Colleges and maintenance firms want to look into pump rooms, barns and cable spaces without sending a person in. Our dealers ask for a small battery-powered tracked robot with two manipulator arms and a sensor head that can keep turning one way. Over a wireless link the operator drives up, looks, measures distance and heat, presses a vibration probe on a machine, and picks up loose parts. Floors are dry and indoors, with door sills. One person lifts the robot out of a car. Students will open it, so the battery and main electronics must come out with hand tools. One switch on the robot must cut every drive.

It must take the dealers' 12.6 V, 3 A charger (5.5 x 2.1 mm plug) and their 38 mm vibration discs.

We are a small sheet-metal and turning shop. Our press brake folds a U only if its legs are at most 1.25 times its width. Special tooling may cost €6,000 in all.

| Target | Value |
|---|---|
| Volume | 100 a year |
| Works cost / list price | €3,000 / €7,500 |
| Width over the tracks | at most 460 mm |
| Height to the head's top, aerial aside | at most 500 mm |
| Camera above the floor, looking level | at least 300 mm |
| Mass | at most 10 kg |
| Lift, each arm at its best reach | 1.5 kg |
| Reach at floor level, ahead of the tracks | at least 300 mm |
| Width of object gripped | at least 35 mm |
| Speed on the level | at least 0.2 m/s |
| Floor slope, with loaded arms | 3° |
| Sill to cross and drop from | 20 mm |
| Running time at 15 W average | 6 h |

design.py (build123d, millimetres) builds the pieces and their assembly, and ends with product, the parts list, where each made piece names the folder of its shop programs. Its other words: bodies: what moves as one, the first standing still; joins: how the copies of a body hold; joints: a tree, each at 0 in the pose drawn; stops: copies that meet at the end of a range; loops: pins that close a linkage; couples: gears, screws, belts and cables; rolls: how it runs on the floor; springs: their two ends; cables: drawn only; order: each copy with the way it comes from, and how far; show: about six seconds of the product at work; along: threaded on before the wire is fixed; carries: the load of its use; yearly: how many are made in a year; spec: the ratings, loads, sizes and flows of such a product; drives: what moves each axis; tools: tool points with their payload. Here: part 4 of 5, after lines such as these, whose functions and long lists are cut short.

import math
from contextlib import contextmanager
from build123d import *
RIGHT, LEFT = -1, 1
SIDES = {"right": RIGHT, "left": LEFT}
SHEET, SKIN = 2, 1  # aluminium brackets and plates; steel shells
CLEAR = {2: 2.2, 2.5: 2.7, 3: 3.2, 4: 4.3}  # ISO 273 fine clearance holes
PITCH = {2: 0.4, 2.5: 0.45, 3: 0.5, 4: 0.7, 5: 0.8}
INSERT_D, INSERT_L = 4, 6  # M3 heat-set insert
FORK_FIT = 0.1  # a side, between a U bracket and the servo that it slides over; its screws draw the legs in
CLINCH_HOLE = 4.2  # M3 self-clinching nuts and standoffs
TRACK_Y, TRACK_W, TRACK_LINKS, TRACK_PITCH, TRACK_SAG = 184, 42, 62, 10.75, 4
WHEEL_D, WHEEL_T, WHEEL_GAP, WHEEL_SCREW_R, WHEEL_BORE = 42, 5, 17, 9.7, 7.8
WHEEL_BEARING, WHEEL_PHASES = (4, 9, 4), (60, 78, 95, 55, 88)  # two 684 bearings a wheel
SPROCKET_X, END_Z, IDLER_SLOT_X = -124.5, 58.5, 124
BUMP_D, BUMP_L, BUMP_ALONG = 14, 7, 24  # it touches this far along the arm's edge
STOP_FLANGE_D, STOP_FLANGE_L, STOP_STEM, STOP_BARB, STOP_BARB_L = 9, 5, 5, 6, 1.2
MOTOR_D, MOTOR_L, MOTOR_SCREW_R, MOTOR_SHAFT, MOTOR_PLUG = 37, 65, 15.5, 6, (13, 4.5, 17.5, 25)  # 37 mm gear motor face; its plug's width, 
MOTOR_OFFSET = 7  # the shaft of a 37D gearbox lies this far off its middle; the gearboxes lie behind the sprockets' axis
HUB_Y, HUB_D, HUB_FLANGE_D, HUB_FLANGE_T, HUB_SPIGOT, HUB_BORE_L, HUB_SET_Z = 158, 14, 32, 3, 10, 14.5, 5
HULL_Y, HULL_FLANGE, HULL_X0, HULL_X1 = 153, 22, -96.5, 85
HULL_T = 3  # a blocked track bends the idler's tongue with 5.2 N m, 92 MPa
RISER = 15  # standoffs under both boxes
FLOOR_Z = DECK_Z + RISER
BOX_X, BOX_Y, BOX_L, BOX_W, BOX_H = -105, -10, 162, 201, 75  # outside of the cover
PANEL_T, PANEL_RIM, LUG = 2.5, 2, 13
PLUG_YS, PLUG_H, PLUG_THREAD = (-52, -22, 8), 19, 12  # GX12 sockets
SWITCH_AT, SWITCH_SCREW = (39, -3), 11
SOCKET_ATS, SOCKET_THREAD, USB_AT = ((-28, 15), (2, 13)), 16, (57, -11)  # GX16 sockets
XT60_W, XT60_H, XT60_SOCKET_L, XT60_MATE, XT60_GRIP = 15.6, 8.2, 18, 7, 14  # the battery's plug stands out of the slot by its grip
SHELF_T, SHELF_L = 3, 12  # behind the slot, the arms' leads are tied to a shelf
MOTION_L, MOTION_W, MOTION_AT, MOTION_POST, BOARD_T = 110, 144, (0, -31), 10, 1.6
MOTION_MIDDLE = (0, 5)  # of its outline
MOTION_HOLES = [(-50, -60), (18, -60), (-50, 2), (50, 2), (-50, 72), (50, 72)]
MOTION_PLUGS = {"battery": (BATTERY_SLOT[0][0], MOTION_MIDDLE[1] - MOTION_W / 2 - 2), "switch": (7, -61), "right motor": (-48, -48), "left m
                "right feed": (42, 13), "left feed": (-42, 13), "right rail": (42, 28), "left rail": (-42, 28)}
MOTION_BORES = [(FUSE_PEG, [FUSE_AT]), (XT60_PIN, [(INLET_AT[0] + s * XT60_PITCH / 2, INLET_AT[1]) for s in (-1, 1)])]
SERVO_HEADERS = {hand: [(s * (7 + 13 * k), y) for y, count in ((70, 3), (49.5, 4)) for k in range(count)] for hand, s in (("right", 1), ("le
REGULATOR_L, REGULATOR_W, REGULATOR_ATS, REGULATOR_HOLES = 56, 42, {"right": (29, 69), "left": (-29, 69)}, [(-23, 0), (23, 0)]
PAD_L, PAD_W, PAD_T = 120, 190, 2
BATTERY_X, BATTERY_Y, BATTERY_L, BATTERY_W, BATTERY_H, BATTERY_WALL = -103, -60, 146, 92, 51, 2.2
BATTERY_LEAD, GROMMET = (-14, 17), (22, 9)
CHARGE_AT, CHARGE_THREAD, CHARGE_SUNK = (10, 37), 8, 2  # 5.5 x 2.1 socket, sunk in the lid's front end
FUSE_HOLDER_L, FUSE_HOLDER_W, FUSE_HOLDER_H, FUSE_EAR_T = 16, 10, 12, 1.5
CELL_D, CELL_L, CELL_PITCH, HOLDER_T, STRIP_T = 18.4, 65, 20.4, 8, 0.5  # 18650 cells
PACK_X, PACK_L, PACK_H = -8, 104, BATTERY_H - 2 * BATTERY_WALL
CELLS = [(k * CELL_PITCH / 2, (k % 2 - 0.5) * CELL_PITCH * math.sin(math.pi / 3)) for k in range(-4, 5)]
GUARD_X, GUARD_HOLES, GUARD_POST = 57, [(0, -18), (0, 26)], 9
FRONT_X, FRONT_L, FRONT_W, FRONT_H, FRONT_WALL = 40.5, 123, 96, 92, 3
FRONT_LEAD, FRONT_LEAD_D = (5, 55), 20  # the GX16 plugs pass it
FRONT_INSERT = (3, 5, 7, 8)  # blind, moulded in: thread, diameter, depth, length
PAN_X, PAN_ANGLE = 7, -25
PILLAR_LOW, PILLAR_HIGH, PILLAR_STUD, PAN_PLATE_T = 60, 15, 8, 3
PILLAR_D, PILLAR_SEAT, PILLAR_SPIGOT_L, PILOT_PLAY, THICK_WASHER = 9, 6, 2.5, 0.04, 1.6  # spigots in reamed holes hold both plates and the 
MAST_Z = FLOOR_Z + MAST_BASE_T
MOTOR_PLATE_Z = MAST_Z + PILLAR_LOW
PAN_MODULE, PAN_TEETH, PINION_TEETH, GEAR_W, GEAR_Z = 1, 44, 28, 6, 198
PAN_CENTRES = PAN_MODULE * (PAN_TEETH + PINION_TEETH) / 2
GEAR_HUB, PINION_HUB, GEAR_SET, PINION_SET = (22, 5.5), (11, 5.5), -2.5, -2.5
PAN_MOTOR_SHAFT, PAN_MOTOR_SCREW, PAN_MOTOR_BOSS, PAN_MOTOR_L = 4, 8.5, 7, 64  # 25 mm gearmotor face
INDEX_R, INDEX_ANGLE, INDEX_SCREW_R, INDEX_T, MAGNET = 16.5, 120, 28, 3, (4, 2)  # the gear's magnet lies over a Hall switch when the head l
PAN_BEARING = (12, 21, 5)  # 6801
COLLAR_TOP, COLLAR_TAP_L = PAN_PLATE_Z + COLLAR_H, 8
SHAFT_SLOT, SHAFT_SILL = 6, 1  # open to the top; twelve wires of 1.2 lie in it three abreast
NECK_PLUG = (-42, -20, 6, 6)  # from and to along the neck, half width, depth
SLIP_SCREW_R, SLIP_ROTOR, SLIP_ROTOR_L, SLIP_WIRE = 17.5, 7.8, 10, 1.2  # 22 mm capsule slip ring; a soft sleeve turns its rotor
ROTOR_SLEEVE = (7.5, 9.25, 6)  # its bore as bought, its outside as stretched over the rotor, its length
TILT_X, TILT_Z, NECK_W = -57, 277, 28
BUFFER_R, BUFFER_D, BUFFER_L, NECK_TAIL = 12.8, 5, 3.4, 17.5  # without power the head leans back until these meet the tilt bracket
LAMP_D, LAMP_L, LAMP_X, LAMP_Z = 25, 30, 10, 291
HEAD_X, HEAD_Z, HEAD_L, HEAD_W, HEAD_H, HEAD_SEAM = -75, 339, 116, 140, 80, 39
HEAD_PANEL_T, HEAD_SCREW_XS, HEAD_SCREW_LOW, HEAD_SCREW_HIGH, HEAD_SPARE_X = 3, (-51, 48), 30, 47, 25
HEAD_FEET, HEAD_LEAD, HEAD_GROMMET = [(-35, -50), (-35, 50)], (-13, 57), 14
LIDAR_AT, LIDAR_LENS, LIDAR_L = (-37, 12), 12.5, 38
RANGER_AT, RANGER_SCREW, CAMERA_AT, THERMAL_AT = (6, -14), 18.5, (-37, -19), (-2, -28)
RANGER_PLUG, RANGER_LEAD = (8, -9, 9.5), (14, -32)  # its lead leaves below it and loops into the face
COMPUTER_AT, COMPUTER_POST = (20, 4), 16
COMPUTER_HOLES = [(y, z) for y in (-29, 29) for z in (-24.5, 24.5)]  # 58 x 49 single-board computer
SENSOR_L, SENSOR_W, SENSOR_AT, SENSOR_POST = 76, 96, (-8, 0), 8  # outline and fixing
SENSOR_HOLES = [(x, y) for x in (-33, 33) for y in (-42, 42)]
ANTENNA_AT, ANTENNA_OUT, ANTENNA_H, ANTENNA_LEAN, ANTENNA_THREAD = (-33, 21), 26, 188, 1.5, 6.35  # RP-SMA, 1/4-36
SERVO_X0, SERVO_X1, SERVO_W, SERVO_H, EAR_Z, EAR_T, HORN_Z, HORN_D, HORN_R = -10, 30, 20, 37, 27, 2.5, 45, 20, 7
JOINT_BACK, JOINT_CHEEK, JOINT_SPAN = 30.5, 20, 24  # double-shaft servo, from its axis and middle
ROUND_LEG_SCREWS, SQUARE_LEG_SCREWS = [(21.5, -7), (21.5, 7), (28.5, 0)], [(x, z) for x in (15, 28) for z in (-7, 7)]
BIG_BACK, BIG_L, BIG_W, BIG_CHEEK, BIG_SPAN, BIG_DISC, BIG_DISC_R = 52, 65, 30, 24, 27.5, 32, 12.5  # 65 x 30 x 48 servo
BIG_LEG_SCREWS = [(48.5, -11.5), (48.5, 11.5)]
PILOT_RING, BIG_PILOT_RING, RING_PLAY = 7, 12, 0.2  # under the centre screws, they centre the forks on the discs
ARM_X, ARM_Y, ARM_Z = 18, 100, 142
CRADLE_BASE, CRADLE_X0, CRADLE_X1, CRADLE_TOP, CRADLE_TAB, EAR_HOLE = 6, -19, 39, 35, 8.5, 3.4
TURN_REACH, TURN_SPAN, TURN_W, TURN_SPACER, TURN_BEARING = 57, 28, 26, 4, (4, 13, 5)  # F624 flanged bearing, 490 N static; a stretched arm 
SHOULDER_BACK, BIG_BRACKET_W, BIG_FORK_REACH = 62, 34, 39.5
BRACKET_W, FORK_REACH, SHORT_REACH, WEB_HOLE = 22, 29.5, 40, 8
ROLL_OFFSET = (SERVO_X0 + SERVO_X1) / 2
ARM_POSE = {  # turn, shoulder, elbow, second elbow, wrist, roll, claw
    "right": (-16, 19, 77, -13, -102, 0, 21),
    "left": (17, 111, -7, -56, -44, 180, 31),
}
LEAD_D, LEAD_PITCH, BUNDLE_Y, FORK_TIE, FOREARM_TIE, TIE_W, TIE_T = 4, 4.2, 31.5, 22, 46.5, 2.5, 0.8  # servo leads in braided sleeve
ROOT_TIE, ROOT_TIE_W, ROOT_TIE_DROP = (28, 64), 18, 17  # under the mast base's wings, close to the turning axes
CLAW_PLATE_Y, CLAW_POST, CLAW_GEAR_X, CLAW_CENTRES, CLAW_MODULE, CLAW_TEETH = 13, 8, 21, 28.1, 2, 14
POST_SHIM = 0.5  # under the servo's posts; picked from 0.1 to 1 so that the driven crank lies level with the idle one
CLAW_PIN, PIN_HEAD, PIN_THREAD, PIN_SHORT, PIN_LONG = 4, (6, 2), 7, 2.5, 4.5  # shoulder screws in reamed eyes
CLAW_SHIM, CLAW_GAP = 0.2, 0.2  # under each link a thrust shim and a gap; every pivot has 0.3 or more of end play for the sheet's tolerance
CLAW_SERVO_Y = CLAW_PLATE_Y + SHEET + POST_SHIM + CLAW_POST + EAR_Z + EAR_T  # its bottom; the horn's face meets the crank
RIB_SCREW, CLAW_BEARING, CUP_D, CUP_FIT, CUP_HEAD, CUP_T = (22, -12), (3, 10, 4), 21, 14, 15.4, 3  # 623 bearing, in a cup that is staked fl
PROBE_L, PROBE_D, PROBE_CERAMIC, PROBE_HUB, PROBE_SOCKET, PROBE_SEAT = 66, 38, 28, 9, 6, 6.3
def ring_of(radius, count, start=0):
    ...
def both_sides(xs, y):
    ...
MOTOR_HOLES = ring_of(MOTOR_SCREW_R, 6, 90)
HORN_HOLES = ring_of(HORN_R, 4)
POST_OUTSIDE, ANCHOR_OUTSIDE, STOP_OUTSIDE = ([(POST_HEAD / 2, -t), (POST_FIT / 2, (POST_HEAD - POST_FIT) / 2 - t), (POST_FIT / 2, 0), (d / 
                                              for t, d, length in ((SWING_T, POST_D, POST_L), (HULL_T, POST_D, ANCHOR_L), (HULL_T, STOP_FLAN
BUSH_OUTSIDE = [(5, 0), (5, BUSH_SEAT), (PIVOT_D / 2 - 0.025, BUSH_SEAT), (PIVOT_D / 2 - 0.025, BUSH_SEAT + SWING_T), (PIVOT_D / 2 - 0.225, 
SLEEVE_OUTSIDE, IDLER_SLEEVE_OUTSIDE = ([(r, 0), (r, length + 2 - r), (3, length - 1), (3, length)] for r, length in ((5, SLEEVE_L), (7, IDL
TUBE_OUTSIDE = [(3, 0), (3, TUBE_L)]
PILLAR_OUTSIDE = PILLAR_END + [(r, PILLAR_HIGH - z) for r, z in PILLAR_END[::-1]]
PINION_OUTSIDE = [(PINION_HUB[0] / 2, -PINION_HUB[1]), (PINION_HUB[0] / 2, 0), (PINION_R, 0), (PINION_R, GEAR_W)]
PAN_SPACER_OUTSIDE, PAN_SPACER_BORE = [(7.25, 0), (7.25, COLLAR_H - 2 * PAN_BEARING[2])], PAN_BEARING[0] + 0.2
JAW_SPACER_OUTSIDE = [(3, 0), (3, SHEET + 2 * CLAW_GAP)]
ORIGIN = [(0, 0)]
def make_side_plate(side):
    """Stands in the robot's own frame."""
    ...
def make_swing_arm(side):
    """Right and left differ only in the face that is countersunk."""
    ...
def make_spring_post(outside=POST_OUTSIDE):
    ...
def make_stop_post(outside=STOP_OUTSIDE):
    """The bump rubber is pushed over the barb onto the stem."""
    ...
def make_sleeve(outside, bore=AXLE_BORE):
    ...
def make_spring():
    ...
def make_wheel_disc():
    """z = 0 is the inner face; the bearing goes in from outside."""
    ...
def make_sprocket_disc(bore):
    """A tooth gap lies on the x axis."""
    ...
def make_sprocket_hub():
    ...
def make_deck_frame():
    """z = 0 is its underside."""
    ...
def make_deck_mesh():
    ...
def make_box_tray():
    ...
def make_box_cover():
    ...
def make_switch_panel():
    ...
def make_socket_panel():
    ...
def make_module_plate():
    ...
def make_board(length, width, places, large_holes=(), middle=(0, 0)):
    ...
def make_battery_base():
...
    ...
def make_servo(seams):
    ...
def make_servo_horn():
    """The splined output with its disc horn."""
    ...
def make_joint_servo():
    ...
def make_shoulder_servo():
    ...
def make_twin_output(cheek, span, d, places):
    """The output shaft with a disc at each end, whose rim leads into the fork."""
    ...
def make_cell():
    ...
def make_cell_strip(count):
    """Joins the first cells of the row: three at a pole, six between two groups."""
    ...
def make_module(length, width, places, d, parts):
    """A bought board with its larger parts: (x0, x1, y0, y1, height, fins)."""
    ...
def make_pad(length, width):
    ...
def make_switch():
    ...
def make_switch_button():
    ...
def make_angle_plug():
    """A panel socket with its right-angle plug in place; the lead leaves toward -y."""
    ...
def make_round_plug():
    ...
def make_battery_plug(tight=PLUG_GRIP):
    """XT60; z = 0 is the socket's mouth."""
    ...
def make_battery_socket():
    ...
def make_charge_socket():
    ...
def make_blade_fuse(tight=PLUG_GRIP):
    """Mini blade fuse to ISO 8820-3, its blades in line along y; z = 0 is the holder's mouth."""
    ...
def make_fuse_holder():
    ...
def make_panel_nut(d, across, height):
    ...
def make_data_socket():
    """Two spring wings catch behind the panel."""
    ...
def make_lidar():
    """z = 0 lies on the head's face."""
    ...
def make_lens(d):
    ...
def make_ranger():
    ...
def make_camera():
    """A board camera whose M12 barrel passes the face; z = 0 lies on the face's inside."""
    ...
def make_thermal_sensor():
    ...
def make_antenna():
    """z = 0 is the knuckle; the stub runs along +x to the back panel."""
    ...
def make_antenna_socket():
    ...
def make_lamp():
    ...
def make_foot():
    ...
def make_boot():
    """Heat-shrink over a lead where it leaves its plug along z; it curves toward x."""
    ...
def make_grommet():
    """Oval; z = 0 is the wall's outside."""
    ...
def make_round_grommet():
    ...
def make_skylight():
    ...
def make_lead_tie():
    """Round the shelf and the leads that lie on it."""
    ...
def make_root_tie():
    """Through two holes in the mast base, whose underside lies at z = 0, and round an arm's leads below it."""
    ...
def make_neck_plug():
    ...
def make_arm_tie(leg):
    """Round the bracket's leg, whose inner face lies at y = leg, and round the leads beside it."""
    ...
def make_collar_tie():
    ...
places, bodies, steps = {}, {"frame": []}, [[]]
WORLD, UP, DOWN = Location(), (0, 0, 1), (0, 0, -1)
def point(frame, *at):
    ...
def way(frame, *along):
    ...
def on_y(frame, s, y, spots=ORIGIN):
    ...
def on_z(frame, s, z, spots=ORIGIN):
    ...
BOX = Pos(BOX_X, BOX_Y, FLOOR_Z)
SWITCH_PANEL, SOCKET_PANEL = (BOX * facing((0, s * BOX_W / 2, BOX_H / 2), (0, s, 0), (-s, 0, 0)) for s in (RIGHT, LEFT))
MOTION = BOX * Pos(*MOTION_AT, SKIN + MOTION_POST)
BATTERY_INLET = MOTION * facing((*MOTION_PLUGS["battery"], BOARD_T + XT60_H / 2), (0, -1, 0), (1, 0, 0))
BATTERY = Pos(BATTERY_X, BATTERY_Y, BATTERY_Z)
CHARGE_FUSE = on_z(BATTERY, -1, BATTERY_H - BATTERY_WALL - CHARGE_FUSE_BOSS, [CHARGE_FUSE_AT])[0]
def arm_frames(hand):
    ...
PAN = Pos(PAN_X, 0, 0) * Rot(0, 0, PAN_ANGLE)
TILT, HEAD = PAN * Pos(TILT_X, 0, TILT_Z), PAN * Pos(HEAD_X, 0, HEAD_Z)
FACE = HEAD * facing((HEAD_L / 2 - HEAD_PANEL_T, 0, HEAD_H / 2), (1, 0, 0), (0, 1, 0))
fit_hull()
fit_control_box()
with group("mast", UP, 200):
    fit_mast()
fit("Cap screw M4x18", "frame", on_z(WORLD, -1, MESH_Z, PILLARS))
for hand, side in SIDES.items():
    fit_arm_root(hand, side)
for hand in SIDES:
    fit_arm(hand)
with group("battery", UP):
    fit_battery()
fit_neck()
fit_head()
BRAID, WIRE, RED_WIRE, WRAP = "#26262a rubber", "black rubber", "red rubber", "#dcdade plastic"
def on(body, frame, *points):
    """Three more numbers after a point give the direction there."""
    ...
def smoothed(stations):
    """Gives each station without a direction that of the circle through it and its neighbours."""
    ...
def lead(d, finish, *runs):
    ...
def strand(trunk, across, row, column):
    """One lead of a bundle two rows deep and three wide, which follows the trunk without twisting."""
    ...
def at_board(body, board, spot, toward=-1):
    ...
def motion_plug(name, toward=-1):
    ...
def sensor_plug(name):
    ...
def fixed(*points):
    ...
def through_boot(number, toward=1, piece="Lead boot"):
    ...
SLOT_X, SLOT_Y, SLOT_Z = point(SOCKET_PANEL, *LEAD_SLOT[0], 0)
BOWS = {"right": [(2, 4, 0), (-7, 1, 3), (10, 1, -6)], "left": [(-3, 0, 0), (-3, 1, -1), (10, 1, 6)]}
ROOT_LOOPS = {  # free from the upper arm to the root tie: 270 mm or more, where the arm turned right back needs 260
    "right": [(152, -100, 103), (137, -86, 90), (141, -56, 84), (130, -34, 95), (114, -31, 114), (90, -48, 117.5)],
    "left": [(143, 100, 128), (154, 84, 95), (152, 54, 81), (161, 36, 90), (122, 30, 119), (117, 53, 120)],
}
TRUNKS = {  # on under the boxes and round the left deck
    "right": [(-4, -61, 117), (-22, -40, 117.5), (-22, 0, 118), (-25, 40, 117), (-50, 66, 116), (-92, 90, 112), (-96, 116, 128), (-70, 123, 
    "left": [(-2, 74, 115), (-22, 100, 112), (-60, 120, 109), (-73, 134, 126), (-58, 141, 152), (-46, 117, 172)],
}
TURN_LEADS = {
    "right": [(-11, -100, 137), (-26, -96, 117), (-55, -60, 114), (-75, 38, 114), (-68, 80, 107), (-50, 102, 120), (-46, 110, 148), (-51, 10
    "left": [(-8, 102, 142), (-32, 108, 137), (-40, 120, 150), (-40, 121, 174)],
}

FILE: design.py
LOOPS = {  # from each servo to the bundle, in the axes of the link that carries the loop
    "right": {"shoulder": [(132, 8, 8, 0.8, 0.1, 1), (148, 17, 34), (158, 40, 32), (157, 45, 2), (157, 36, -34), (134, 26, -54)],
              "elbow": [(62, 28, -23), (58, 47, -8), (54, 50, 19), (28, 46, 22), (18, 45, -3), (7, 42, -29)],
              "second elbow": [(89.5, 4, -6, 1, 0.6, -1), (97, 21, -18), (84, 44, -20), (64, 41, -13)],
              "wrist": [(52, 22, 19), (33, 32, 21), (2, 43, 8)],
              "roll": [(39, 35, -4), (30, 41, 1)],
              "claw": [(24, 49, -48), (10, 46, -60), (-7, 44, -50), (-7, 43, -24), (-14, 42, -2)]},
    "left": {"shoulder": [(132, -10, -9, 1, -0.3, -0.7), (140, -15, -29), (132, -28, -42)],
             "elbow": [(44, -30, -27), (8, -34, -19)],
             "second elbow": [(89.5, -4, 5, 1, -0.1, 0.5), (111, -11, 17), (132, -21, 2), (116, -32, -15), (98, -41, -6)],
             "wrist": [(47, -18, 23), (34, -38, 20), (14, -41, 6)],
             "roll": [(32, -38.6, -3, -1, 0, 0)],
             "claw": [(21, 59, -41), (26, 72, -40), (33, 78, -24), (7, 67, 1), (-15, 48, -2)]},
}


def arm_leads(hand):
    """Each servo's lead loops out of its joint and joins the bundle on the inner side of the arm."""
    s, (turn, upper, fore, link, wrist, palm) = -SIDES[hand], arm_frames(hand)
    body, loop = lambda joint: f"{hand} {joint}", LOOPS[hand]
    y, front, across = s * (BUNDLE_Y + LEAD_PITCH / 2), SERVO_X1 - SERVO_X0 - JOINT_BACK, Vector(way(turn, 0, s, 0))
    bows = [(x, y + s * out, z) for x, out, z in BOWS[hand]]
    trunk = smoothed([*on(body("wrist"), wrist, (*bows[0], -1, 0, math.tan(math.radians(ARM_POSE[hand][4] / 2)))), *on(body("second elbow"), link, (FORK_TIE, y, 0, -1, 0, 0), bows[1]), *on(body("elbow"), fore, (FOREARM_TIE, y, 0, -1, 0, 0), bows[2]),
                      *on(body("shoulder"), upper, (BIG_FORK_REACH + FORK_REACH - FORK_TIE, y, 0, -1, 0, 0), (22, y + 4 * s, -9 - 3 * s)), *on(body("turn"), WORLD, ROOT_LOOPS[hand][0]),
                      *fixed(*ROOT_LOOPS[hand][1:], (ROOT_TIE[0], -s * ROOT_TIE[1], FLOOR_Z - ROOT_TIE_DROP / 2, -1, 0, 0), *TRUNKS[hand], *[(SLOT_X - 7 * s, SLOT_Y - depth, SLOT_Z, 0, -1, 0) for depth in (0, SHELF_L + 2)])])
    roll_exit = (SERVO_X1 if s > 0 else SERVO_X0 - 2) - ROLL_OFFSET
    claw_exit = (CLAW_DRIVE[0], CLAW_SERVO_Y - 4, CLAW_DRIVE[1] + SERVO_X0 - 2)
    branches = [  # row, column, the station at which it joins, and its way there
        (0, s, 8, on(body("turn"), turn, *loop["shoulder"])),
        (1, s, 7, on(body("elbow"), fore, (-front, 8 * s, -5, -1, 0.3 * s, 0.5 * s - 0.4)) + on(body("shoulder"), upper, *loop["elbow"])),
        (1, -s, 3, on(body("elbow"), fore, *loop["second elbow"])),
        (0, -s, 3, on(body("wrist"), wrist, (-front, 4 * s, 3, -1, 0.5 * s, -0.1 - 0.4 * s)) + on(body("second elbow"), link, *loop["wrist"])),
        (1, 0, 0, on(body("wrist"), wrist, (SHORT_REACH + CRADLE_BASE + 4, roll_exit, 0, -0.3, s, 0), *loop["roll"])),
        (0, 0, 0, on(body("roll"), palm, (*claw_exit, 0, 0.1, -1), *loop["claw"]) + on(body("wrist"), wrist, (46, y + 5 * s, 4, -1, 0, 0))),
    ]
    down_to = lambda header: on("frame", MOTION, (header[0], header[1] + 14, 32)) + at_board("frame", MOTION, header)
    leads = [lead(LEAD_D, BRAID, start, strand(trunk, across, row, column)[first:], down_to(header)) for (row, column, first, start), header in zip(branches, SERVO_HEADERS[hand][1:])]
    leads.append(lead(LEAD_D, BRAID, fixed((ARM_X + SERVO_X0 - 2, -s * ARM_Y, ARM_Z - TURN_SPAN + HORN_Z - 4, -1, 0, -0.3), *TURN_LEADS[hand], *[(SLOT_X, SLOT_Y - depth, SLOT_Z - 6.5 * s, 0, -1, 0) for depth in (0, SHELF_L + 4)]),
                      down_to(SERVO_HEADERS[hand][0])))
    if hand == "left":
        leads.append(lead(3, BRAID, on(body("roll"), palm, (CLAW_GEAR_X + PROBE_L - PROBE_SOCKET + PROBE_HUB, 71, -4, -1, -0.2, 0), (68, 63, -4, -1, -0.1, 0), (18, 62.2, -4), (-10, 56, 11)),
                          on(body("wrist"), wrist, (58, -38, -19), (14, -34, -11)), strand(trunk, across, 0, s)[1:7], strand(trunk, across, 1.85, 0)[8:8 + len(ROOT_LOOPS[hand])],
                          fixed((0, 84, 106), (-30, 122, 104), (-95, 127, 104), (-128, 128, 116)), through_boot(4, -1)))
    return leads


def hull_leads():
    motor = lambda side, x: (SPROCKET_X - MOTOR_OFFSET + x, side * (HULL_Y - HULL_T - MOTOR_L + 4), END_Z + MOTOR_PLUG[3], 0.3, 0, -1)
    leads = [lead(4.5, BRAID, through_boot(0), fixed((-184, -59, 94), (-149, -83, 93.5, 1, -0.5, 0), motor(RIGHT, -2))),
             lead(4.5, BRAID, through_boot(1), fixed((-182, -18, 90), (-172, 56, 91), (-149, 83, 93.5, 1, 0.6, 0), motor(LEFT, -2))),
             lead(2.5, WIRE, through_boot(2), fixed((-180, -12, 84), (-162, -50, 90), (-137, -79, 94, 0.8, -0.8, 0), motor(RIGHT, 3))),
             lead(2.5, WIRE, through_boot(2), fixed((-178, 10, 94), (-162, 50, 95), (-137, 79, 94, 0.8, 0.8, 0), motor(LEFT, 3)))]
    for y, plug in zip(PLUG_YS, ("right motor", "left motor", "encoders")):
        leads.append(lead(3, WIRE, on("frame", BOX, (SKIN + 9 - BOX_L / 2, y, PLUG_H, 1, 0, 1.2)), on("frame", MOTION, (-58, MOTION_PLUGS[plug][1] + 12, 27)), motion_plug(plug)))
    return leads


def power_leads():
    battery, pack = BATTERY, BATTERY * Pos(PACK_X, 0, BATTERY_H / 2)
    guard, socket = BATTERY_WALL + GUARD_POST + BOARD_T, BATTERY_L / 2 - CHARGE_SUNK - 13
    fuse_lug = lambda s, *along: on("frame", CHARGE_FUSE, (-FUSE_HOLDER_W / 2, 4 * s, FUSE_HOLDER_H / 2, *along))
    leads = [lead(6, WRAP, on("frame", battery, (GUARD_X + 3, 22, guard + 3, 0.1, -1, 0.5), (BATTERY_L / 2, BATTERY_LEAD[0] - 1, BATTERY_LEAD[1], 0.8, -1, 0)),
                  fixed((-22, -100, 217), (-30, -124, 203), (-52, -146, 174), (-63, -142, 153)), on("frame", BATTERY_INLET, (0, 0, XT60_GRIP, 0, -0.2, -1))),
             lead(3, WIRE, on("frame", SWITCH_PANEL, (*SWITCH_AT, PANEL_T - 14, 0, 0, -1)), on("frame", MOTION, (26, -44, 30), (10, -52, 26)), motion_plug("switch")),
             # The charge branch: 25 mm of 2.5 mm2 from the protection board to the fuse, then 0.75 mm2 to the socket and back
             lead(3, RED_WIRE, on("frame", battery, (GUARD_X - 6, -10, guard + 2.5, -0.3, -0.4, 1)), fuse_lug(1, 1, 0.4, -0.9)),
             lead(2, RED_WIRE, fuse_lug(-1, -1, -0.3, 0), on("frame", battery, (48.5, -2, CHARGE_AT[1]), (socket, CHARGE_AT[0] - 1.5, CHARGE_AT[1], 1, 0.2, 0))),
             lead(2, WIRE, on("frame", battery, (socket, CHARGE_AT[0] + 1.5, CHARGE_AT[1], -1, 0.1, -0.5), (49.5, 11, 26), (GUARD_X - 6, 8, guard + 2.5, 0.3, -0.3, -1)))]
    for hand, at in REGULATOR_ATS.items():
        s, edge = -SIDES[hand], at[1] - MOTION_AT[1] - REGULATOR_W / 2 + 4
        for plug, x, high in (("feed", 62, 34), ("rail", 51, 30)):
            leads.append(lead(5, WIRE, motion_plug(f"{hand} {plug}", 1), on("frame", MOTION, (s * x, (MOTION_PLUGS[f"{hand} {plug}"][1] + edge) / 2, high), (s * (x - 10), edge, BOARD_T, 0, 0.3, -1))))
    for s, cell, d, y, z in ((-1, 1, 4, 22, 24), (-1, 6, 2, 27, 31), (1, 2, 2, 27, 22), (1, 7, 4, 22, 30)):  # the poles' leads are of 3.3 mm2, the others only balance
        x, high = CELLS[cell]
        leads.append(lead(d, WIRE, on("frame", pack, (x, s * (CELL_L / 2 + STRIP_T), high, 1, 0.7 * s, 0), (x + 12, s * 37, high, 1, 0, 0)),
                          on("frame", battery, (48, s * 34, z, 1, -0.7 * s, -0.3), (GUARD_X - 2, s * y, guard, 0, -0.5 * s, -1))))
    return leads


def mast_leads():
    hole_x, hole_y, hole_z = FRONT_LEAD[0], FRONT_W / 2, MAST_Z + FRONT_LEAD[1]
    x0, x1, _, depth = NECK_PLUG
    under, index = TILT_Z - SERVO_W / 2, Pos(PAN_X, 0, MOTOR_PLATE_Z + PAN_PLATE_T + INDEX_T / 2) * Rot(0, 0, INDEX_ANGLE)
    inside = lambda k, plug, x: lead(4, WIRE, on("frame", SOCKET_PANEL, (*SOCKET_ATS[k], PANEL_T - 9, 0, 0.3, -1)), fixed((x, 30, 190), (x - 10, -18, 176)), motion_plug(plug))
    leads = [inside(0, "mast", -90), inside(1, "pan", -120),
             lead(3, WIRE, on("frame", SOCKET_PANEL, (*USB_AT, PANEL_T - 12, 0, 0.6, -1)), fixed((-160, 50, 180), (-130, -22, 184)), motion_plug("probe")),
             lead(4.5, BRAID, fixed((PAN_X, 0, MOTOR_PLATE_Z - 26, 0, 0, -1), (9, 18, 148), (12, 29, 154), (hole_x - 2.5, hole_y, hole_z - 1, -0.3, 1, 0.2), (-10, 71, 180), (-15, 94, 146), (-30, 118, 125),
                                    (-50, 146, 117), (-74, 152, 140)), through_boot(3, -1)),
             lead(4, BRAID, fixed((PAN_X + PAN_CENTRES, 11.5, MOTOR_PLATE_Z - PAN_MOTOR_L + 9, -0.3, 1, 0.3), (32, 27, 148), (16, 32, 172), (hole_x + 2.5, hole_y, hole_z, -0.3, 1, 0.2), (-3, 72, 178), (-11, 98, 150), (-20, 124, 124),
                                  (-56, 150, 114), (-98, 158, 124), (-108, 154, 150)), through_boot(0, -1, "Black boot")),
             lead(1.5, WIRE, on("frame", index, (INDEX_SCREW_R, -3.5, 0, 0, -1, 0)), fixed((9, 34, 189), (24, 23, 168), (32, 15, 148), (PAN_X + PAN_CENTRES - 6, 10, MOTOR_PLATE_Z - PAN_MOTOR_L + 12, 0.5, -0.6, -0.7)))]
    pitch, sill, bend = SLIP_WIRE + 0.05, COLLAR_TOP + SHAFT_SILL + SLIP_WIRE, 4.6
    for k in range(12):  # three abreast and four deep, up the bore and out through the slot
        y, rank = (k % 3 - 1) * pitch, k // 3 * pitch
        x = rank - 1.5 * pitch
        leads.append(lead(SLIP_WIRE, ("red rubber", "yellow rubber", "blue rubber")[k % 3], on("pan", PAN, (x, y, MOTOR_PLATE_Z + SLIP_ROTOR_L, 0, 0, 1), (x, y, sill - bend, 0, 0, 1),
                                                                                              (-1.5 * pitch - bend, y, sill + rank, -1, 0, 0.2), (x1, y, under - depth + SLIP_WIRE / 2 + rank, -1, 0, 0.3))))
    return leads + [
        lead(2, WIRE, on("pan", PAN, (LAMP_X, 0, LAMP_Z, -1, 0, 0), (-15, 0, LAMP_Z, -1, 0, 0), (-22.7, 0, LAMP_Z - 8, 0, 0, -1), (-22.7, 0, under, 0, 0, -1))),
        lead(2.5, WIRE, on("pan", PAN, (TILT_X - 4, -4, under, 1, 0, -0.9), (x0, -4, under - depth / 2 - 1, 1, 0, 0.1))),
        lead(4, BRAID, on("pan", PAN, (x0, 2, under - depth / 2, -1, 0.1, -0.1), (-64, 7, 260), (-78, 24, 263), (-77, 39, 278)), on("tilt", PAN, (-68, 41, 300), (-74, 50, 318)),
             on("tilt", HEAD, (*HEAD_LEAD, 0, -0.2, 0.1, 1), (-17, 56, 26), (-18, 43, 32)), sensor_plug("mast"))]


def head_leads():
    face, computer, middle = HEAD_L / 2, HEAD_L / 2 - HEAD_PANEL_T - COMPUTER_POST - BOARD_T, HEAD_H / 2
    behind = lambda at, x=face: (x, at[0], middle + at[1], -1, 0, 0)
    return [lead(3, WIRE, on("tilt", HEAD, behind(LIDAR_AT), (22, -35, 44)), sensor_plug("rangefinder")),
            lead(2, WIRE, on("tilt", FACE * Pos(*RANGER_AT, HEAD_PANEL_T), (*RANGER_PLUG, 0, -1, 0)), on("tilt", HEAD, behind(RANGER_LEAD), (47, 10, 13), (45, -3, 25), (37, -19, 28), (16, -20, 30)), sensor_plug("ranger")),
            lead(2, WIRE, on("tilt", HEAD, behind(THERMAL_AT), (32, -2, 12.5), (28, -4, 22), (21, -3, 25)), sensor_plug("thermal")),
            lead(1.5, WIRE, on("tilt", HEAD, behind(CAMERA_AT, face - HEAD_PANEL_T - 9), (34, -30, 29), (32, -18, 38), (computer, -8, 42, 1, 1, 0))),
            lead(1.2, "grey plastic", on("tilt", HEAD, (computer, 22, 23, -1, 0, 0), (15, 22, 26)), sensor_plug("computer")),
            lead(1.5, WIRE, on("tilt", HEAD, (7 - face, ANTENNA_AT[0], middle + ANTENNA_AT[1], 1, 0, 0), (0, -20, 66), (computer, -6, 60, 1, 0, 0)))]


# Rails
#   11.1 V, 30 A fuse: 3S3P lithium-ion pack of 117 Wh and 30 A, through its 40 A protection board, the wrapped lead, its XT60 plug and the main relay.
#     The main switch carries only its lamp and the relay's coil, and so cuts every drive. Both arms loaded, three stalled motors and the head take 27 A.
#     A 12.6 V 3 A charger plugs into the socket in the battery's lid, which reaches the protection board through a 5 A blade fuse; the pack stays connected.
#   7.4 V, 25 A (35 A for 10 s), twice: a regulator for each arm, fed through a shunt on the motion board; the left one also feeds the tilt servo.
#     With 1.5 kg an arm takes 13 A as drawn and 18.5 A stretched; all its servos stalled take 31.5 A, for half a second at most.
#   5 V, 0.1 A and 3.3 V: linear regulators on the motion board; controller, pulse generator, encoders, current sensors with their converters, and tilt sensor.
#   5 V, 2 A and 3.3 V, 0.3 A: regulators on the sensor board, fed through a 1.1 A resetting fuse and the slip ring; computer, camera and sensors.
# Drivers and inputs
#   Track motors: one DRV8871 bridge each, limited to 2.9 A, by the rear plugs of 2 and 3 pins. Their encoders: controller inputs, by the rear plug of 6 pins.
#   Pan motor: DRV8871 bridge, limited to 1.1 A. Its encoder and the index switch, which gives the head's zero and joins the motor's lead: controller inputs. All by the round plug of 7 pins.
#   Arm servos: PCA9685; a resetting fuse against shorts, a shunt with its INA180 and a keyed, latched 10 A plug each; one braided lead each through the slot in the left panel.
#   Tilt servo: PCA9685, a 3 A resetting fuse and a shunt; lamp: MOSFET; both by the round plug of 8 pins, the slip ring and the neck plug. The head's supply and serial line go the same way.
#     Of the slip ring's twelve 2 A wires the ground takes four, the tilt servo's and the head's supply two each. Their crimped pins click into the neck plug once they are threaded.
#   I2C on the motion board: PCA9685 at 0x40; arm currents (INA219) at 0x41 left and 0x44 right; servo currents (ADS7828) at 0x48 left and 0x49 right; the hull's tilt (ADXL343) at 0x53.
#   Probe: analogue input, by the small socket.
#   Rangefinder and thermal sensor: I2C on the sensor board. Infrared ranger: its analogue input.
#   Camera and antenna: on the computer, which has a ribbon to the sensor board. There are no brakes or fans.
# Guards, which the controller keeps
#   Each servo's current is read 50 times a second. After 5 s over its rated current, or half a second at stall, the servo's command is drawn back until the current falls, and the load is set down.
#   A claw closes until it draws its rated 1.3 A, and is held there.
#   When the link times out, the bridges brake the tracks and the pan. The servos keep their last pulses, so the arms hold their pose and the claws their grip.
#   At 9.9 V the loads are set down and the arms parked with their claws on the floor. The robot is switched off so, and starts from that pose one joint at a time.
cables = [*arm_leads("right"), *arm_leads("left"), *hull_leads(), *power_leads(), *mast_leads(), *head_leads()]


PLATE, BENT, STEEL, BAR_STEEL, BRASS, NYLON, RUBBER = "aluminium 6061-T6", "aluminium 5052-H32", "steel DC01", "free-cutting steel 11SMnPb30", "brass C360", "PA12", "rubber EPDM"
BLACK, SLATE, PLASTIC, BRIGHT = "#1e1e20 paint", "#333a42 paint", "#1f1f21 plastic", "aluminium"
STAINLESS, ANODISED = "stainless steel", "#1e1e20 anodised"
TRACK_MOTOR = "37 mm DC gear motor 12 V, 90:1, 110 rpm, 2.4 N m and 3 A at stall, with Hall encoder"
PAN_MOTOR = "25 mm DC gear motor 12 V, 200:1, 31 rpm, 1 N m and 1.2 A at stall, with Hall encoder"

SLIP_RING = "capsule slip ring 22 mm, 12 wires, 2 A"
STANDARD_SERVO = "standard hobby servo 7.4 V, 45 kg cm, 4 A, steel gears, with disc horn"
BIG_SERVO = "double-shaft servo 7.4 V, 80 kg cm, 6.5 A, 270 degrees"
ELBOW_SERVO = "double-shaft brushless servo 7.4 V, 60 kg cm, 5 A, 180 degrees"
JOINT_SERVO = "double-shaft servo 7.4 V, 45 kg cm, 4 A, 180 degrees"
TILT_SERVO = "double-shaft servo 7.4 V, 25 kg cm, 2.5 A, 180 degrees"
RANGEFINDER = "laser rangefinder 40 m, 1 kHz, 5 V 85 mA"
LAMP = "LED lamp 12 V 3 W with lens and driver"
SWITCH = "lit slide switch 12 V 3 A"
TAPE = "self-adhesive hook and loop tape"


def made(folder, material, finish, **more):
    return {"folder": folder, "material": material, "finish": finish, **more}


def bought(what, finish=None, grams=None, threads=None, **more):
    return {key: value for key, value in {"bought": what, "finish": finish, "grams": grams, "threads": threads, **more}.items() if value}


def thread(d, pitch, at, length, male=False):
    return {"male": male, "d": d, "pitch": pitch, "from": point(at, 0, 0, 0), "to": point(at, 0, 0, -length)}


def tapped(d, spots, depth):
    return [thread(d, PITCH[d], at, depth) for at in spots]


def both_cheeks(d, y, spots, depth):
    return tapped(d, on_y(WORLD, -1, -y, spots) + on_y(WORLD, 1, y, spots), depth)


def disc_threads(span, spots):
    return both_cheeks(2.5, span, spots, 2.8) + both_cheeks(3, span, ORIGIN, 7)


def standoff(d, length, stud=0, black=True):
    threads = tapped(d, [Pos(0, 0, length)], 10 if stud else length) + ([thread(d, PITCH[d], WORLD, stud, male=True)] if stud else [])
    return bought(f"{'black ' if black else ''}brass standoff M{d} x {length}, {'male-female' if stud else 'female'}", "blackened steel" if black else "brass", threads=threads, material=BRASS)


def angle_plug(pins):
    return bought(f"GX12 panel socket with right-angle plug, {pins} pins, 5 A", "chrome", 20, [thread(PLUG_THREAD, 1, WORLD, 9, male=True)])


def round_plug(pins):
    return bought(f"GX16 panel socket with plug, {pins} pins, 5 A", PLASTIC, 24, [thread(SOCKET_THREAD, 1, WORLD, 9, male=True)])


def shoulder_screw(length):
    return bought(f"precision shoulder screw {CLAW_PIN} x {length}, M3", "blackened steel", 1, [thread(3, PITCH[3], Pos(0, 0, -length), PIN_THREAD, male=True)], material="alloy steel 42CrMo4")


HORN_THREADS = tapped(3, on_z(WORLD, 1, HORN_Z, HORN_HOLES), 2.5) + tapped(3, on_z(WORLD, 1, HORN_Z), 7)
CHEEK_THREADS = tapped(2, on_y(WORLD, -1, -JOINT_CHEEK, ROUND_LEG_SCREWS) + on_y(WORLD, 1, JOINT_CHEEK, SQUARE_LEG_SCREWS), 5)


def copies(name, piece):
    return [at * piece for at in places[name]]


if __name__ == "__main__":
    assembly = Compound(children=[
        *copies("Deck frame", make_deck_frame()),  # Deck frame
        *copies("Deck mesh", make_deck_mesh()),  # Deck mesh
        *copies("Side plate right", make_side_plate(RIGHT)),  # Side plate right
        *copies("Side plate left", make_side_plate(LEFT)),  # Side plate left
        *copies("Swing arm right", make_swing_arm(RIGHT)),  # Swing arm right
        *copies("Swing arm left", make_swing_arm(LEFT)),  # Swing arm left
        *copies("Spring post", make_spring_post()),  # Spring post
        *copies("Anchor post", make_spring_post(ANCHOR_OUTSIDE)),  # Anchor post
        *copies("Stop post", make_stop_post()),  # Stop post
        *copies("Pivot bush", make_sleeve(BUSH_OUTSIDE)),  # Pivot bush
        *copies("Spring", make_spring()),  # Spring
        *copies("Wheel disc", make_wheel_disc()),  # Wheel disc
        *copies("Wheel sleeve", make_sleeve(SLEEVE_OUTSIDE)),  # Wheel sleeve
        *copies("Idler sleeve", make_sleeve(IDLER_SLEEVE_OUTSIDE)),  # Idler sleeve
        *copies("Bearing tube", make_sleeve(TUBE_OUTSIDE)),  # Bearing tube
        *copies("Sprocket hub", make_sprocket_hub()),  # Sprocket hub
        *copies("Inner sprocket disc", make_sprocket_disc(HUB_SPIGOT + 0.2)),  # Inner sprocket disc
        *copies("Outer sprocket disc", make_sprocket_disc(CLEAR[4])),  # Outer sprocket disc
        *copies("Box tray", make_box_tray()),  # Box tray
        *copies("Box cover", make_box_cover()),  # Box cover
        *copies("Switch panel", make_switch_panel()),  # Switch panel
        *copies("Socket panel", make_socket_panel()),  # Socket panel
        *copies("Module plate", make_module_plate()),  # Module plate
        *copies("Motion board", make_board(MOTION_L, MOTION_W, MOTION_HOLES, MOTION_BORES, MOTION_MIDDLE)),  # Motion board
        *copies("Battery base", make_battery_base()),  # Battery base
        *copies("Battery lid", make_battery_lid()),  # Battery lid
        *copies("Cell holder", make_cell_holder()),  # Cell holder
        *copies("Mast base", make_mast_base()),  # Mast base
        *copies("Front box", make_front_box()),  # Front box
        *copies("Motor plate", make_motor_plate()),  # Motor plate
        *copies("Short pillar", make_sleeve(PILLAR_OUTSIDE)),  # Short pillar
        *copies("Pan plate", make_pan_plate()),  # Pan plate
        *copies("Collar", make_collar()),  # Collar
        *copies("Pan shaft", make_pan_shaft()),  # Pan shaft
        *copies("Pan spacer", make_sleeve(PAN_SPACER_OUTSIDE, PAN_SPACER_BORE)),  # Pan spacer
        *copies("Pan gear", make_pan_gear()),  # Pan gear
        *copies("Pan pinion", make_gear(PINION_OUTSIDE, PAN_MOTOR_SHAFT, PINION_TEETH, PINION_SET)),  # Pan pinion
        *copies("Tilt base", make_tilt_base()),  # Tilt base
        *copies("Tilt bracket", make_tilt_bracket()),  # Tilt bracket
        *copies("Lamp housing", make_lamp_housing()),  # Lamp housing
        *copies("Neck leg", make_neck_leg()),  # Neck leg
        *copies("Neck cover", make_neck_cover()),  # Neck cover
        *copies("Head tray", make_head_tray()),  # Head tray
        *copies("Head cover", make_head_cover()),  # Head cover
        *copies("Head back", make_head_back()),  # Head back
        *copies("Head frame", make_head_frame()),  # Head frame
        *copies("Head face", make_head_face()),  # Head face
        *copies("Sensor board", make_board(SENSOR_L, SENSOR_W, SENSOR_HOLES)),  # Sensor board
        *copies("Servo cradle", make_cradle(3)),  # Servo cradle
        *copies("Root cradle", make_cradle(4)),  # Root cradle
        *copies("Turn bracket", make_turn_bracket()),  # Turn bracket
        *copies("Shoulder bracket", make_shoulder_bracket()),  # Shoulder bracket
        *copies("Shoulder fork", make_shoulder_fork()),  # Shoulder fork
        *copies("Fork", make_fork()),  # Fork
        *copies("Short bracket", make_short_bracket()),  # Short bracket
        *copies("Claw plate", make_claw_plate()),  # Claw plate
        *copies("Driven crank", make_driven_crank()),  # Driven crank
        *copies("Idle crank", make_idle_crank()),  # Idle crank
        *copies("Bearing cup", make_bearing_cup()),  # Bearing cup
        *copies("Guide link", make_guide_link()),  # Guide link
        *copies("Finger", make_finger()),  # Finger
        *copies("Finger back", make_finger_back()),  # Finger back
        *copies("Jaw spacer", make_sleeve(JAW_SPACER_OUTSIDE, CLEAR[3])),  # Jaw spacer
        *copies("Finger rib", make_finger_rib()),  # Finger rib
        *copies("Probe stem", make_probe_stem()),  # Probe stem
        *copies("Probe hub", make_probe_hub()),  # Probe hub
        *copies("Track", make_track()),  # Track
        *copies("Track motor", make_track_motor(RIGHT)),  # Track motor
        *copies("Track motor left", make_track_motor(LEFT)),  # Track motor left
        *copies("Track motor shaft", make_motor_shaft(MOTOR_SHAFT, 9, 21)),  # Track motor shaft
        *copies("Pan motor", make_pan_motor()),  # Pan motor
        *copies("Pan motor shaft", make_motor_shaft(PAN_MOTOR_SHAFT, 4, 14)),  # Pan motor shaft
        *copies("Slip ring", make_slip_ring()),  # Slip ring
        *copies("Slip ring rotor", make_rod(SLIP_ROTOR, -8, SLIP_ROTOR_L)),  # Slip ring rotor
        *copies("Rotor sleeve", make_ring(*ROTOR_SLEEVE[:2], 0, ROTOR_SLEEVE[2])),  # Rotor sleeve
        *copies("Index switch", make_index_switch()),  # Index switch
        *copies("Index magnet", make_magnet()),  # Index magnet
        *copies("Turn servo", make_servo(seams=(12, 17))),  # Turn servo
        *copies("Turn servo horn", make_servo_horn()),  # Turn servo horn
        *copies("Hand servo", make_servo(seams=(7, 22))),  # Hand servo
        *copies("Hand servo horn", make_servo_horn()),  # Hand servo horn
        *copies("Shoulder servo", make_shoulder_servo()),  # Shoulder servo
        *copies("Shoulder servo output", make_twin_output(BIG_CHEEK, BIG_SPAN, BIG_DISC, ring_of(BIG_DISC_R, 8))),  # Shoulder servo output
        *copies("Elbow servo", make_joint_servo()),  # Elbow servo
        *copies("Elbow servo output", make_twin_output(JOINT_CHEEK, JOINT_SPAN, HORN_D, HORN_HOLES)),  # Elbow servo output
        *copies("Joint servo", make_joint_servo()),  # Joint servo
        *copies("Joint servo output", make_twin_output(JOINT_CHEEK, JOINT_SPAN, HORN_D, HORN_HOLES)),  # Joint servo output
        *copies("Tilt servo", make_joint_servo()),  # Tilt servo
        *copies("Tilt servo output", make_twin_output(JOINT_CHEEK, JOINT_SPAN, HORN_D, HORN_HOLES)),  # Tilt servo output
        *copies("Cell", make_cell()),  # Cell
        *copies("Pole strip", make_cell_strip(3)),  # Pole strip
        *copies("Link strip", make_cell_strip(6)),  # Link strip
        *copies("Protection board", make_module(22, 60, GUARD_HOLES, CLEAR[3], [(-8, 8, -12, 20, 2.5, 0)])),  # Protection board
        *copies("Charge socket", make_charge_socket()),  # Charge socket
        *copies("Fuse holder", make_fuse_holder()),  # Fuse holder
        *copies("Charge fuse", make_blade_fuse()),  # Charge fuse
        *copies("Panel nut M8", make_panel_nut(CHARGE_THREAD, 11, 2)),  # Panel nut M8
        *copies("Battery socket", make_battery_socket()),  # Battery socket
        *copies("Battery plug", make_battery_plug()),  # Battery plug
        *copies("Servo regulator", make_module(REGULATOR_L, REGULATOR_W, REGULATOR_HOLES, CLEAR[3], [(-19, 19, -10, 19, 18, 8)])),  # Servo regulator
        *copies("Computer", make_module(65, 56, COMPUTER_HOLES, CLEAR[2.5], [(-22, 22, -14, 24, 11, 12)])),  # Computer
        *copies("Loop tape", make_pad(PAD_L, PAD_W)),  # Loop tape
        *copies("Hook tape", make_pad(PAD_L, BATTERY_W - 8)),  # Hook tape
        *copies("Main switch", make_switch()),  # Main switch
        *copies("Main switch slider", make_switch_button()),  # Main switch slider
        *copies("Angle plug", make_angle_plug()),  # Angle plug
        *copies("Angle plug 2 pins", make_angle_plug()),  # Angle plug 2 pins
        *copies("Angle plug 3 pins", make_angle_plug()),  # Angle plug 3 pins
        *copies("Panel nut M12", make_panel_nut(PLUG_THREAD, 15, 2.5)),  # Panel nut M12
        *copies("Round plug", make_round_plug()),  # Round plug
        *copies("Round plug 7 pins", make_round_plug()),  # Round plug 7 pins
        *copies("Panel nut M16", make_panel_nut(SOCKET_THREAD, 19, 3)),  # Panel nut M16
        *copies("Data socket", make_data_socket()),  # Data socket
        *copies("Rangefinder", make_lidar()),  # Rangefinder
        *copies("Rangefinder lens", make_lens(17)),  # Rangefinder lens
        *copies("Infrared ranger", make_ranger()),  # Infrared ranger
        *copies("Camera", make_camera()),  # Camera
        *copies("Thermal sensor", make_thermal_sensor()),  # Thermal sensor
        *copies("Antenna", make_antenna()),  # Antenna
        *copies("Antenna socket", make_antenna_socket()),  # Antenna socket
        *copies("Antenna nut", make_panel_nut(ANTENNA_THREAD, 8, 2)),  # Antenna nut
        *copies("Lamp", make_lamp()),  # Lamp
        *copies("Lamp lens", make_lens(19)),  # Lamp lens
        *copies("Probe disc", make_probe_disc()),  # Probe disc
        *copies("Lead boot", make_boot()),  # Lead boot
        *copies("Black boot", make_boot()),  # Black boot
        *copies("Neck plug", make_neck_plug()),  # Neck plug
        *copies("Fork tie", make_arm_tie(JOINT_SPAN + FORK_FIT)),  # Fork tie
        *copies("Forearm tie", make_arm_tie(JOINT_CHEEK + FORK_FIT)),  # Forearm tie
        *copies("Root tie", make_root_tie()),  # Root tie
        *copies("Grommet", make_grommet()),  # Grommet
        *copies("Head grommet", make_round_grommet()),  # Head grommet
        *copies("Skylight", make_skylight()),  # Skylight
        *copies("Lead tie", make_lead_tie()),  # Lead tie
        *copies("Motor plug", make_motor_plug()),  # Motor plug
        *copies("Head foot", make_foot()),  # Head foot
        *copies("Tilt buffer", make_cap(3, BUFFER_D, 3, BUFFER_L)),  # Tilt buffer
        *copies("Bump rubber", make_ring(STOP_STEM, BUMP_D, 0, BUMP_L)),  # Bump rubber
        *copies("Collar tie", make_collar_tie()),  # Collar tie
        *copies("Wheel bearing inner ring", make_inner_ring(WHEEL_BEARING)),  # Wheel bearing inner ring
        *copies("Wheel bearing outer ring", make_outer_ring(WHEEL_BEARING)),  # Wheel bearing outer ring
        *copies("Pan bearing inner ring", make_inner_ring(PAN_BEARING)),  # Pan bearing inner ring
        *copies("Pan bearing outer ring", make_outer_ring(PAN_BEARING)),  # Pan bearing outer ring
        *copies("Claw bearing inner ring", make_inner_ring(CLAW_BEARING)),  # Claw bearing inner ring
        *copies("Claw bearing outer ring", make_outer_ring(CLAW_BEARING)),  # Claw bearing outer ring
        *copies("Turn bearing inner ring", make_inner_ring(TURN_BEARING)),  # Turn bearing inner ring
        *copies("Turn bearing outer ring", make_outer_ring(TURN_BEARING, 1)),  # Turn bearing outer ring
        *copies("Wheel spacer", make_standoff(3, WHEEL_GAP)),  # Wheel spacer
        *copies("Claw post", make_standoff(3, CLAW_POST)),  # Claw post
        *copies("Mast riser", make_standoff(4, RISER)),  # Mast riser
        *copies("Box riser", make_standoff(4, RISER, 6)),  # Box riser
        *copies("Long pillar", make_standoff(4, PILLAR_LOW, PILLAR_STUD)),  # Long pillar
        *copies("Spacer 7x4", make_ring(4.1, 7, 0, TURN_SPACER)),  # Spacer 7x4
        *copies("Pilot ring", make_ring(3.1, PILOT_RING, 0, SHEET)),  # Pilot ring
        *copies("Shoulder pilot ring", make_ring(3.1, BIG_PILOT_RING, 0, SHEET)),  # Shoulder pilot ring
        *copies("Claw shim", make_ring(CLAW_PIN + 0.05, 6, 0, CLAW_SHIM)),  # Claw shim
        *copies("Post shim", make_ring(3.05, 6, 0, POST_SHIM)),  # Post shim
        *copies("Spacer 5x6", make_ring(3.1, 5, 0, 6)),  # Spacer 5x6
        *copies("Insert M3", make_ring(3, INSERT_D, -INSERT_L, 0)),  # Insert M3
        *copies("Moulded insert M3", make_cap(*FRONT_INSERT)),  # Moulded insert M3
        *copies("Clinch nut M3", make_clinch_nut()),  # Clinch nut M3
        *copies("Clinch stud M3x5", make_stud(5)),  # Clinch stud M3x5
        *copies("Clinch stud M3x18", make_stud(18)),  # Clinch stud M3x18
        *copies("Clinch standoff M3x8", make_ring(3, CLINCH_HOLE, 0, SENSOR_POST)),  # Clinch standoff M3x8
        *copies("Clinch standoff M3x10", make_ring(3, CLINCH_HOLE, 0, MOTION_POST)),  # Clinch standoff M3x10
        *copies("Washer M3", make_ring(3.2, 7, 0, 0.5)),  # Washer M3
        *copies("Washer M4", make_ring(4.3, 9, 0, 0.8)),  # Washer M4
        *copies("Thick washer M4", make_ring(4.3, 12, 0, THICK_WASHER)),  # Thick washer M4
        *copies("Nut M4", make_nut(4)),  # Nut M4
        *copies("Lock nut M3", make_nut(3, locking=True)),  # Lock nut M3
        *copies("Lock nut M4", make_nut(4, locking=True)),  # Lock nut M4
        *copies("Black screw M2.5x5", make_pan_screw(2.5, 5)),  # Black screw M2.5x5
        *copies("Black screw M3x5", make_pan_screw(3, 5)),  # Black screw M3x5
        *copies("Button screw M3x6", make_button_screw(3, 6)),  # Button screw M3x6
        *copies("Button screw M3x20", make_button_screw(3, 20)),  # Button screw M3x20
        *copies("Cap screw M3x6", make_cap_screw(3, 6)),  # Cap screw M3x6
        *copies("Cap screw M3x10", make_cap_screw(3, 10)),  # Cap screw M3x10
        *copies("Cap screw M3x14", make_cap_screw(3, 14)),  # Cap screw M3x14
        *copies("Cap screw M4x10", make_cap_screw(4, 10)),  # Cap screw M4x10
        *copies("Cap screw M4x14", make_cap_screw(4, 14)),  # Cap screw M4x14
        *copies("Cap screw M4x18", make_cap_screw(4, 18)),  # Cap screw M4x18
        *copies("Cap screw M4x20", make_cap_screw(4, 20)),  # Cap screw M4x20
        *copies("Cap screw M4x30", make_cap_screw(4, 30)),  # Cap screw M4x30
        *copies("Cap screw M4x45", make_cap_screw(4, 45)),  # Cap screw M4x45
        *copies("Cap screw M4x55", make_cap_screw(4, 55)),  # Cap screw M4x55
        *copies("Cap screw M5x10", make_cap_screw(5, 10)),  # Cap screw M5x10
        *copies("Pan screw M2x6", make_pan_screw(2, 6)),  # Pan screw M2x6
        *copies("Pan screw M2.5x5", make_pan_screw(2.5, 5)),  # Pan screw M2.5x5
        *copies("Pan screw M2.5x6", make_pan_screw(2.5, 6)),  # Pan screw M2.5x6
        *copies("Pan screw M2.5x8", make_pan_screw(2.5, 8)),  # Pan screw M2.5x8
        *copies("Pan screw M3x5", make_pan_screw(3, 5)),  # Pan screw M3x5
        *copies("Pan screw M3x6", make_pan_screw(3, 6)),  # Pan screw M3x6
        *copies("Pan screw M3x8", make_pan_screw(3, 8)),  # Pan screw M3x8
        *copies("Pan screw M3x10", make_pan_screw(3, 10)),  # Pan screw M3x10
        *copies("Pan screw M3x20", make_pan_screw(3, 20)),  # Pan screw M3x20
        *copies("Pan screw M4x8", make_pan_screw(4, 8)),  # Pan screw M4x8
        *copies("Set screw M3x4", make_set_screw(3, 4)),  # Set screw M3x4
        *copies("Set screw M3x5", make_set_screw(3, 5)),  # Set screw M3x5
        *copies("Set screw M4x4", make_set_screw(4, 4)),  # Set screw M4x4
        *copies("Shoulder screw 4x2.5", make_shoulder_screw(PIN_SHORT)),  # Shoulder screw 4x2.5
        *copies("Shoulder screw 4x4.5", make_shoulder_screw(PIN_LONG)),  # Shoulder screw 4x4.5
        *copies("Tapping screw 2.2x6.5", make_tapping_screw(2.2, 6.5)),  # Tapping screw 2.2x6.5
        *copies("Tapping screw 2.2x9.5", make_tapping_screw(2.2, 9.5)),  # Tapping screw 2.2x9.5
        *copies("Tapping screw 2.9x6.5", make_tapping_screw(2.9, 6.5)),  # Tapping screw 2.9x6.5
        *copies("Tapping screw 2.9x9.5", make_tapping_screw(2.9, 9.5)),  # Tapping screw 2.9x9.5
    ])

product = {
    "name": "Kenji-X1 tracked inspection robot",
    "yearly": 100,
    "pieces": {
        "Deck frame": made("deck_frame", PLATE, ANODISED),
        "Deck mesh": made("deck_mesh", BENT, "#8e9092 anodised"),
        "Side plate right": made("side_plate_right", BENT, ANODISED),
        "Side plate left": made("side_plate_left", BENT, ANODISED),
        "Swing arm right": made("swing_arm_right", "stainless steel 304", STAINLESS),
        "Swing arm left": made("swing_arm_left", "stainless steel 304", STAINLESS),
        "Spring post": made("spring_post", "stainless steel 304", STAINLESS, set=True),
        "Anchor post": made("anchor_post", "stainless steel 304", STAINLESS, set=True),
        "Stop post": made("stop_post", "stainless steel 304", STAINLESS, set=True),
        "Pivot bush": made("pivot_bush", BRASS, "brass"),
        "Spring": made("spring", "spring steel", "blackened steel"),
        "Wheel disc": made("wheel_disc", PLATE, ANODISED),
        "Wheel sleeve": made("wheel_sleeve", PLATE, BRIGHT),
        "Idler sleeve": made("idler_sleeve", PLATE, BRIGHT),
        "Bearing tube": made("bearing_tube", BRASS, "brass"),
        "Sprocket hub": made("sprocket_hub", PLATE, ANODISED),
        "Inner sprocket disc": made("inner_sprocket_disc", PLATE, ANODISED),
        "Outer sprocket disc": made("outer_sprocket_disc", PLATE, ANODISED),
        "Box tray": made("box_tray", STEEL, SLATE),
        "Box cover": made("box_cover", STEEL, SLATE),
        "Switch panel": made("switch_panel", NYLON, PLASTIC),
        "Socket panel": made("socket_panel", NYLON, PLASTIC),
        "Module plate": made("module_plate", BENT, BRIGHT),
        "Motion board": made("motion_board", "FR4", "green plastic"),
        "Battery base": made("battery_base", NYLON, PLASTIC),
        "Battery lid": made("battery_lid", NYLON, PLASTIC),
        "Cell holder": made("cell_holder", NYLON, PLASTIC),
        "Mast base": made("mast_base", BENT, ANODISED),
        "Front box": made("front_box", RUBBER, "#1f1f21 rubber"),
        "Motor plate": made("motor_plate", PLATE, BRIGHT),
        "Short pillar": made("short_pillar", BRASS, "brass"),
        "Pan plate": made("pan_plate", PLATE, BRIGHT),
        "Collar": made("collar", PLATE, ANODISED),
        "Pan shaft": made("pan_shaft", BAR_STEEL, "blackened steel"),
        "Pan spacer": made("pan_spacer", PLATE, BRIGHT),
        "Pan gear": made("pan_gear", PLATE, BRIGHT),
        "Pan pinion": made("pan_pinion", BRASS, "brass"),
        "Tilt base": made("tilt_base", BENT, ANODISED),
        "Tilt bracket": made("tilt_bracket", BENT, ANODISED),
        "Lamp housing": made("lamp_housing", NYLON, PLASTIC),
        "Neck leg": made("neck_leg", BENT, ANODISED),
        "Neck cover": made("neck_cover", NYLON, PLASTIC),
        "Head tray": made("head_tray", STEEL, SLATE),
        "Head cover": made("head_cover", STEEL, SLATE),
        "Head back": made("head_back", NYLON, PLASTIC),
        "Head frame": made("head_frame", NYLON, PLASTIC),
        "Head face": made("head_face", "acrylic", "#0c0c0d plastic"),
        "Sensor board": made("sensor_board", "FR4", "green plastic"),
        "Servo cradle": made("servo_cradle", BENT, ANODISED),
        "Root cradle": made("root_cradle", BENT, ANODISED),
        "Turn bracket": made("turn_bracket", BENT, ANODISED),
        "Shoulder bracket": made("shoulder_bracket", BENT, BRIGHT),
        "Shoulder fork": made("shoulder_fork", BENT, BRIGHT),
        "Fork": made("fork", BENT, BRIGHT),
        "Short bracket": made("short_bracket", BENT, BRIGHT),
        "Claw plate": made("claw_plate", BENT, BRIGHT),
        "Driven crank": made("driven_crank", PLATE, BRIGHT),
        "Idle crank": made("idle_crank", PLATE, BRIGHT),
        "Bearing cup": made("bearing_cup", PLATE, BRIGHT, set=True),
        "Guide link": made("guide_link", BENT, BRIGHT),
        "Finger": made("finger", BENT, BRIGHT),
        "Finger back": made("finger_back", BENT, BRIGHT),
        "Jaw spacer": made("jaw_spacer", BRASS, "brass"),
        "Finger rib": made("finger_rib", BENT, BRIGHT),
        "Probe stem": made("probe_stem", NYLON, PLASTIC),
        "Probe hub": made("probe_hub", NYLON, "#e8e2cc plastic"),
        "Track": bought(f"track chain, {TRACK_W} wide, {TRACK_LINKS} plastic links on steel pins", "#232427 plastic", 150, material="PA6"),
        "Track motor": bought(TRACK_MOTOR, "#2a2a2c paint", 195, tapped(3, on_z(WORLD, 1, 0, MOTOR_HOLES), 5)),
        "Track motor left": bought(TRACK_MOTOR, "#2a2a2c paint", 195, tapped(3, on_z(WORLD, 1, 0, MOTOR_HOLES), 5)),
        "Track motor shaft": bought(TRACK_MOTOR, "steel", 6.5),
        "Pan motor": bought(PAN_MOTOR, "steel", 96, tapped(3, on_z(WORLD, 1, 0, both_sides([0], PAN_MOTOR_SCREW)), 5)),
        "Pan motor shaft": bought(PAN_MOTOR, "steel", 2.2),
        "Slip ring": bought(SLIP_RING, PLASTIC, 22),
        "Slip ring rotor": bought(SLIP_RING, PLASTIC, 3),
        "Rotor sleeve": bought("silicone tube 7.5 x 9, 6 long", "white rubber", material="silicone"),
        "Index switch": bought("Hall switch 5 V in a flanged case", PLASTIC, 2),
        "Index magnet": bought("MAGNET 4x2"),
        "Turn servo": bought(STANDARD_SERVO, PLASTIC, 60),
        "Turn servo horn": bought(STANDARD_SERVO, BLACK, 5, HORN_THREADS),
        "Hand servo": bought(STANDARD_SERVO, PLASTIC, 60),
        "Hand servo horn": bought(STANDARD_SERVO, BRIGHT, 5, HORN_THREADS),
        "Shoulder servo": bought(BIG_SERVO, PLASTIC, 148, both_cheeks(2.5, BIG_CHEEK, BIG_LEG_SCREWS, 5)),
        "Shoulder servo output": bought(BIG_SERVO, BRIGHT, 16, disc_threads(BIG_SPAN, ring_of(BIG_DISC_R, 8))),
        "Elbow servo": bought(ELBOW_SERVO, PLASTIC, 66, CHEEK_THREADS),
        "Elbow servo output": bought(ELBOW_SERVO, BRIGHT, 7, disc_threads(JOINT_SPAN, HORN_HOLES)),
        "Joint servo": bought(JOINT_SERVO, PLASTIC, 60, CHEEK_THREADS),
        "Joint servo output": bought(JOINT_SERVO, BRIGHT, 7, disc_threads(JOINT_SPAN, HORN_HOLES)),
        "Tilt servo": bought(TILT_SERVO, PLASTIC, 58, CHEEK_THREADS),
        "Tilt servo output": bought(TILT_SERVO, BLACK, 7, disc_threads(JOINT_SPAN, HORN_HOLES)),
        "Cell": bought("lithium-ion cell 18650, 3.7 V 3.5 Ah 10 A, in a nickel-plated steel can", "nickel", 48, material=STEEL),
        "Pole strip": bought("nickel-plated steel welding tab for 3 staggered cells", "nickel", material=STEEL),
        "Link strip": bought("nickel-plated steel welding tab for 6 staggered cells", "nickel", material=STEEL),
        "Protection board": bought("3S protection board 40 A with balancer and thermistor", "blue plastic", 12),
        "Charge socket": bought("JACK 5.5x2.1"),
        "Fuse holder": bought("screw-down holder for a mini blade fuse, 20 A, with solder lugs", PLASTIC, 3),
        "Charge fuse": bought("mini blade fuse 5 A 32 V", "#c8923c plastic", 0.6),
        "Panel nut M8": bought("panel nut M8 x 1", "chrome", 1, [thread(CHARGE_THREAD, 1, Pos(0, 0, 2), 2)]),
        "Battery socket": bought("XT60PW board socket, 2 pins, 30 A", PLASTIC, 4),
        "Battery plug": bought("XT60 plug, 2 pins, 30 A", PLASTIC, 4),
        "Servo regulator": bought("step-down converter module 7.4 V 25 A, 35 A for 10 s, with heat sink", "blue plastic", 75),
        "Computer": bought("Linux single-board computer 5 V 3 W with wireless LAN and heat sink", "green plastic", 48),
        "Loop tape": bought(TAPE, "black felt", 12, material="felt"),
        "Hook tape": bought(TAPE, "black felt", 6, material="felt"),
        "Main switch": bought(SWITCH, "steel", 6),
        "Main switch slider": bought(SWITCH, "#9be22d plastic", 1),
        "Angle plug": angle_plug(6),
        "Angle plug 2 pins": angle_plug(2),
        "Angle plug 3 pins": angle_plug(3),
        "Panel nut M12": bought("GX12 panel nut M12 x 1", "chrome", 2, [thread(PLUG_THREAD, 1, Pos(0, 0, 2.5), 2.5)]),
        "Round plug": round_plug(8),
        "Round plug 7 pins": round_plug(7),
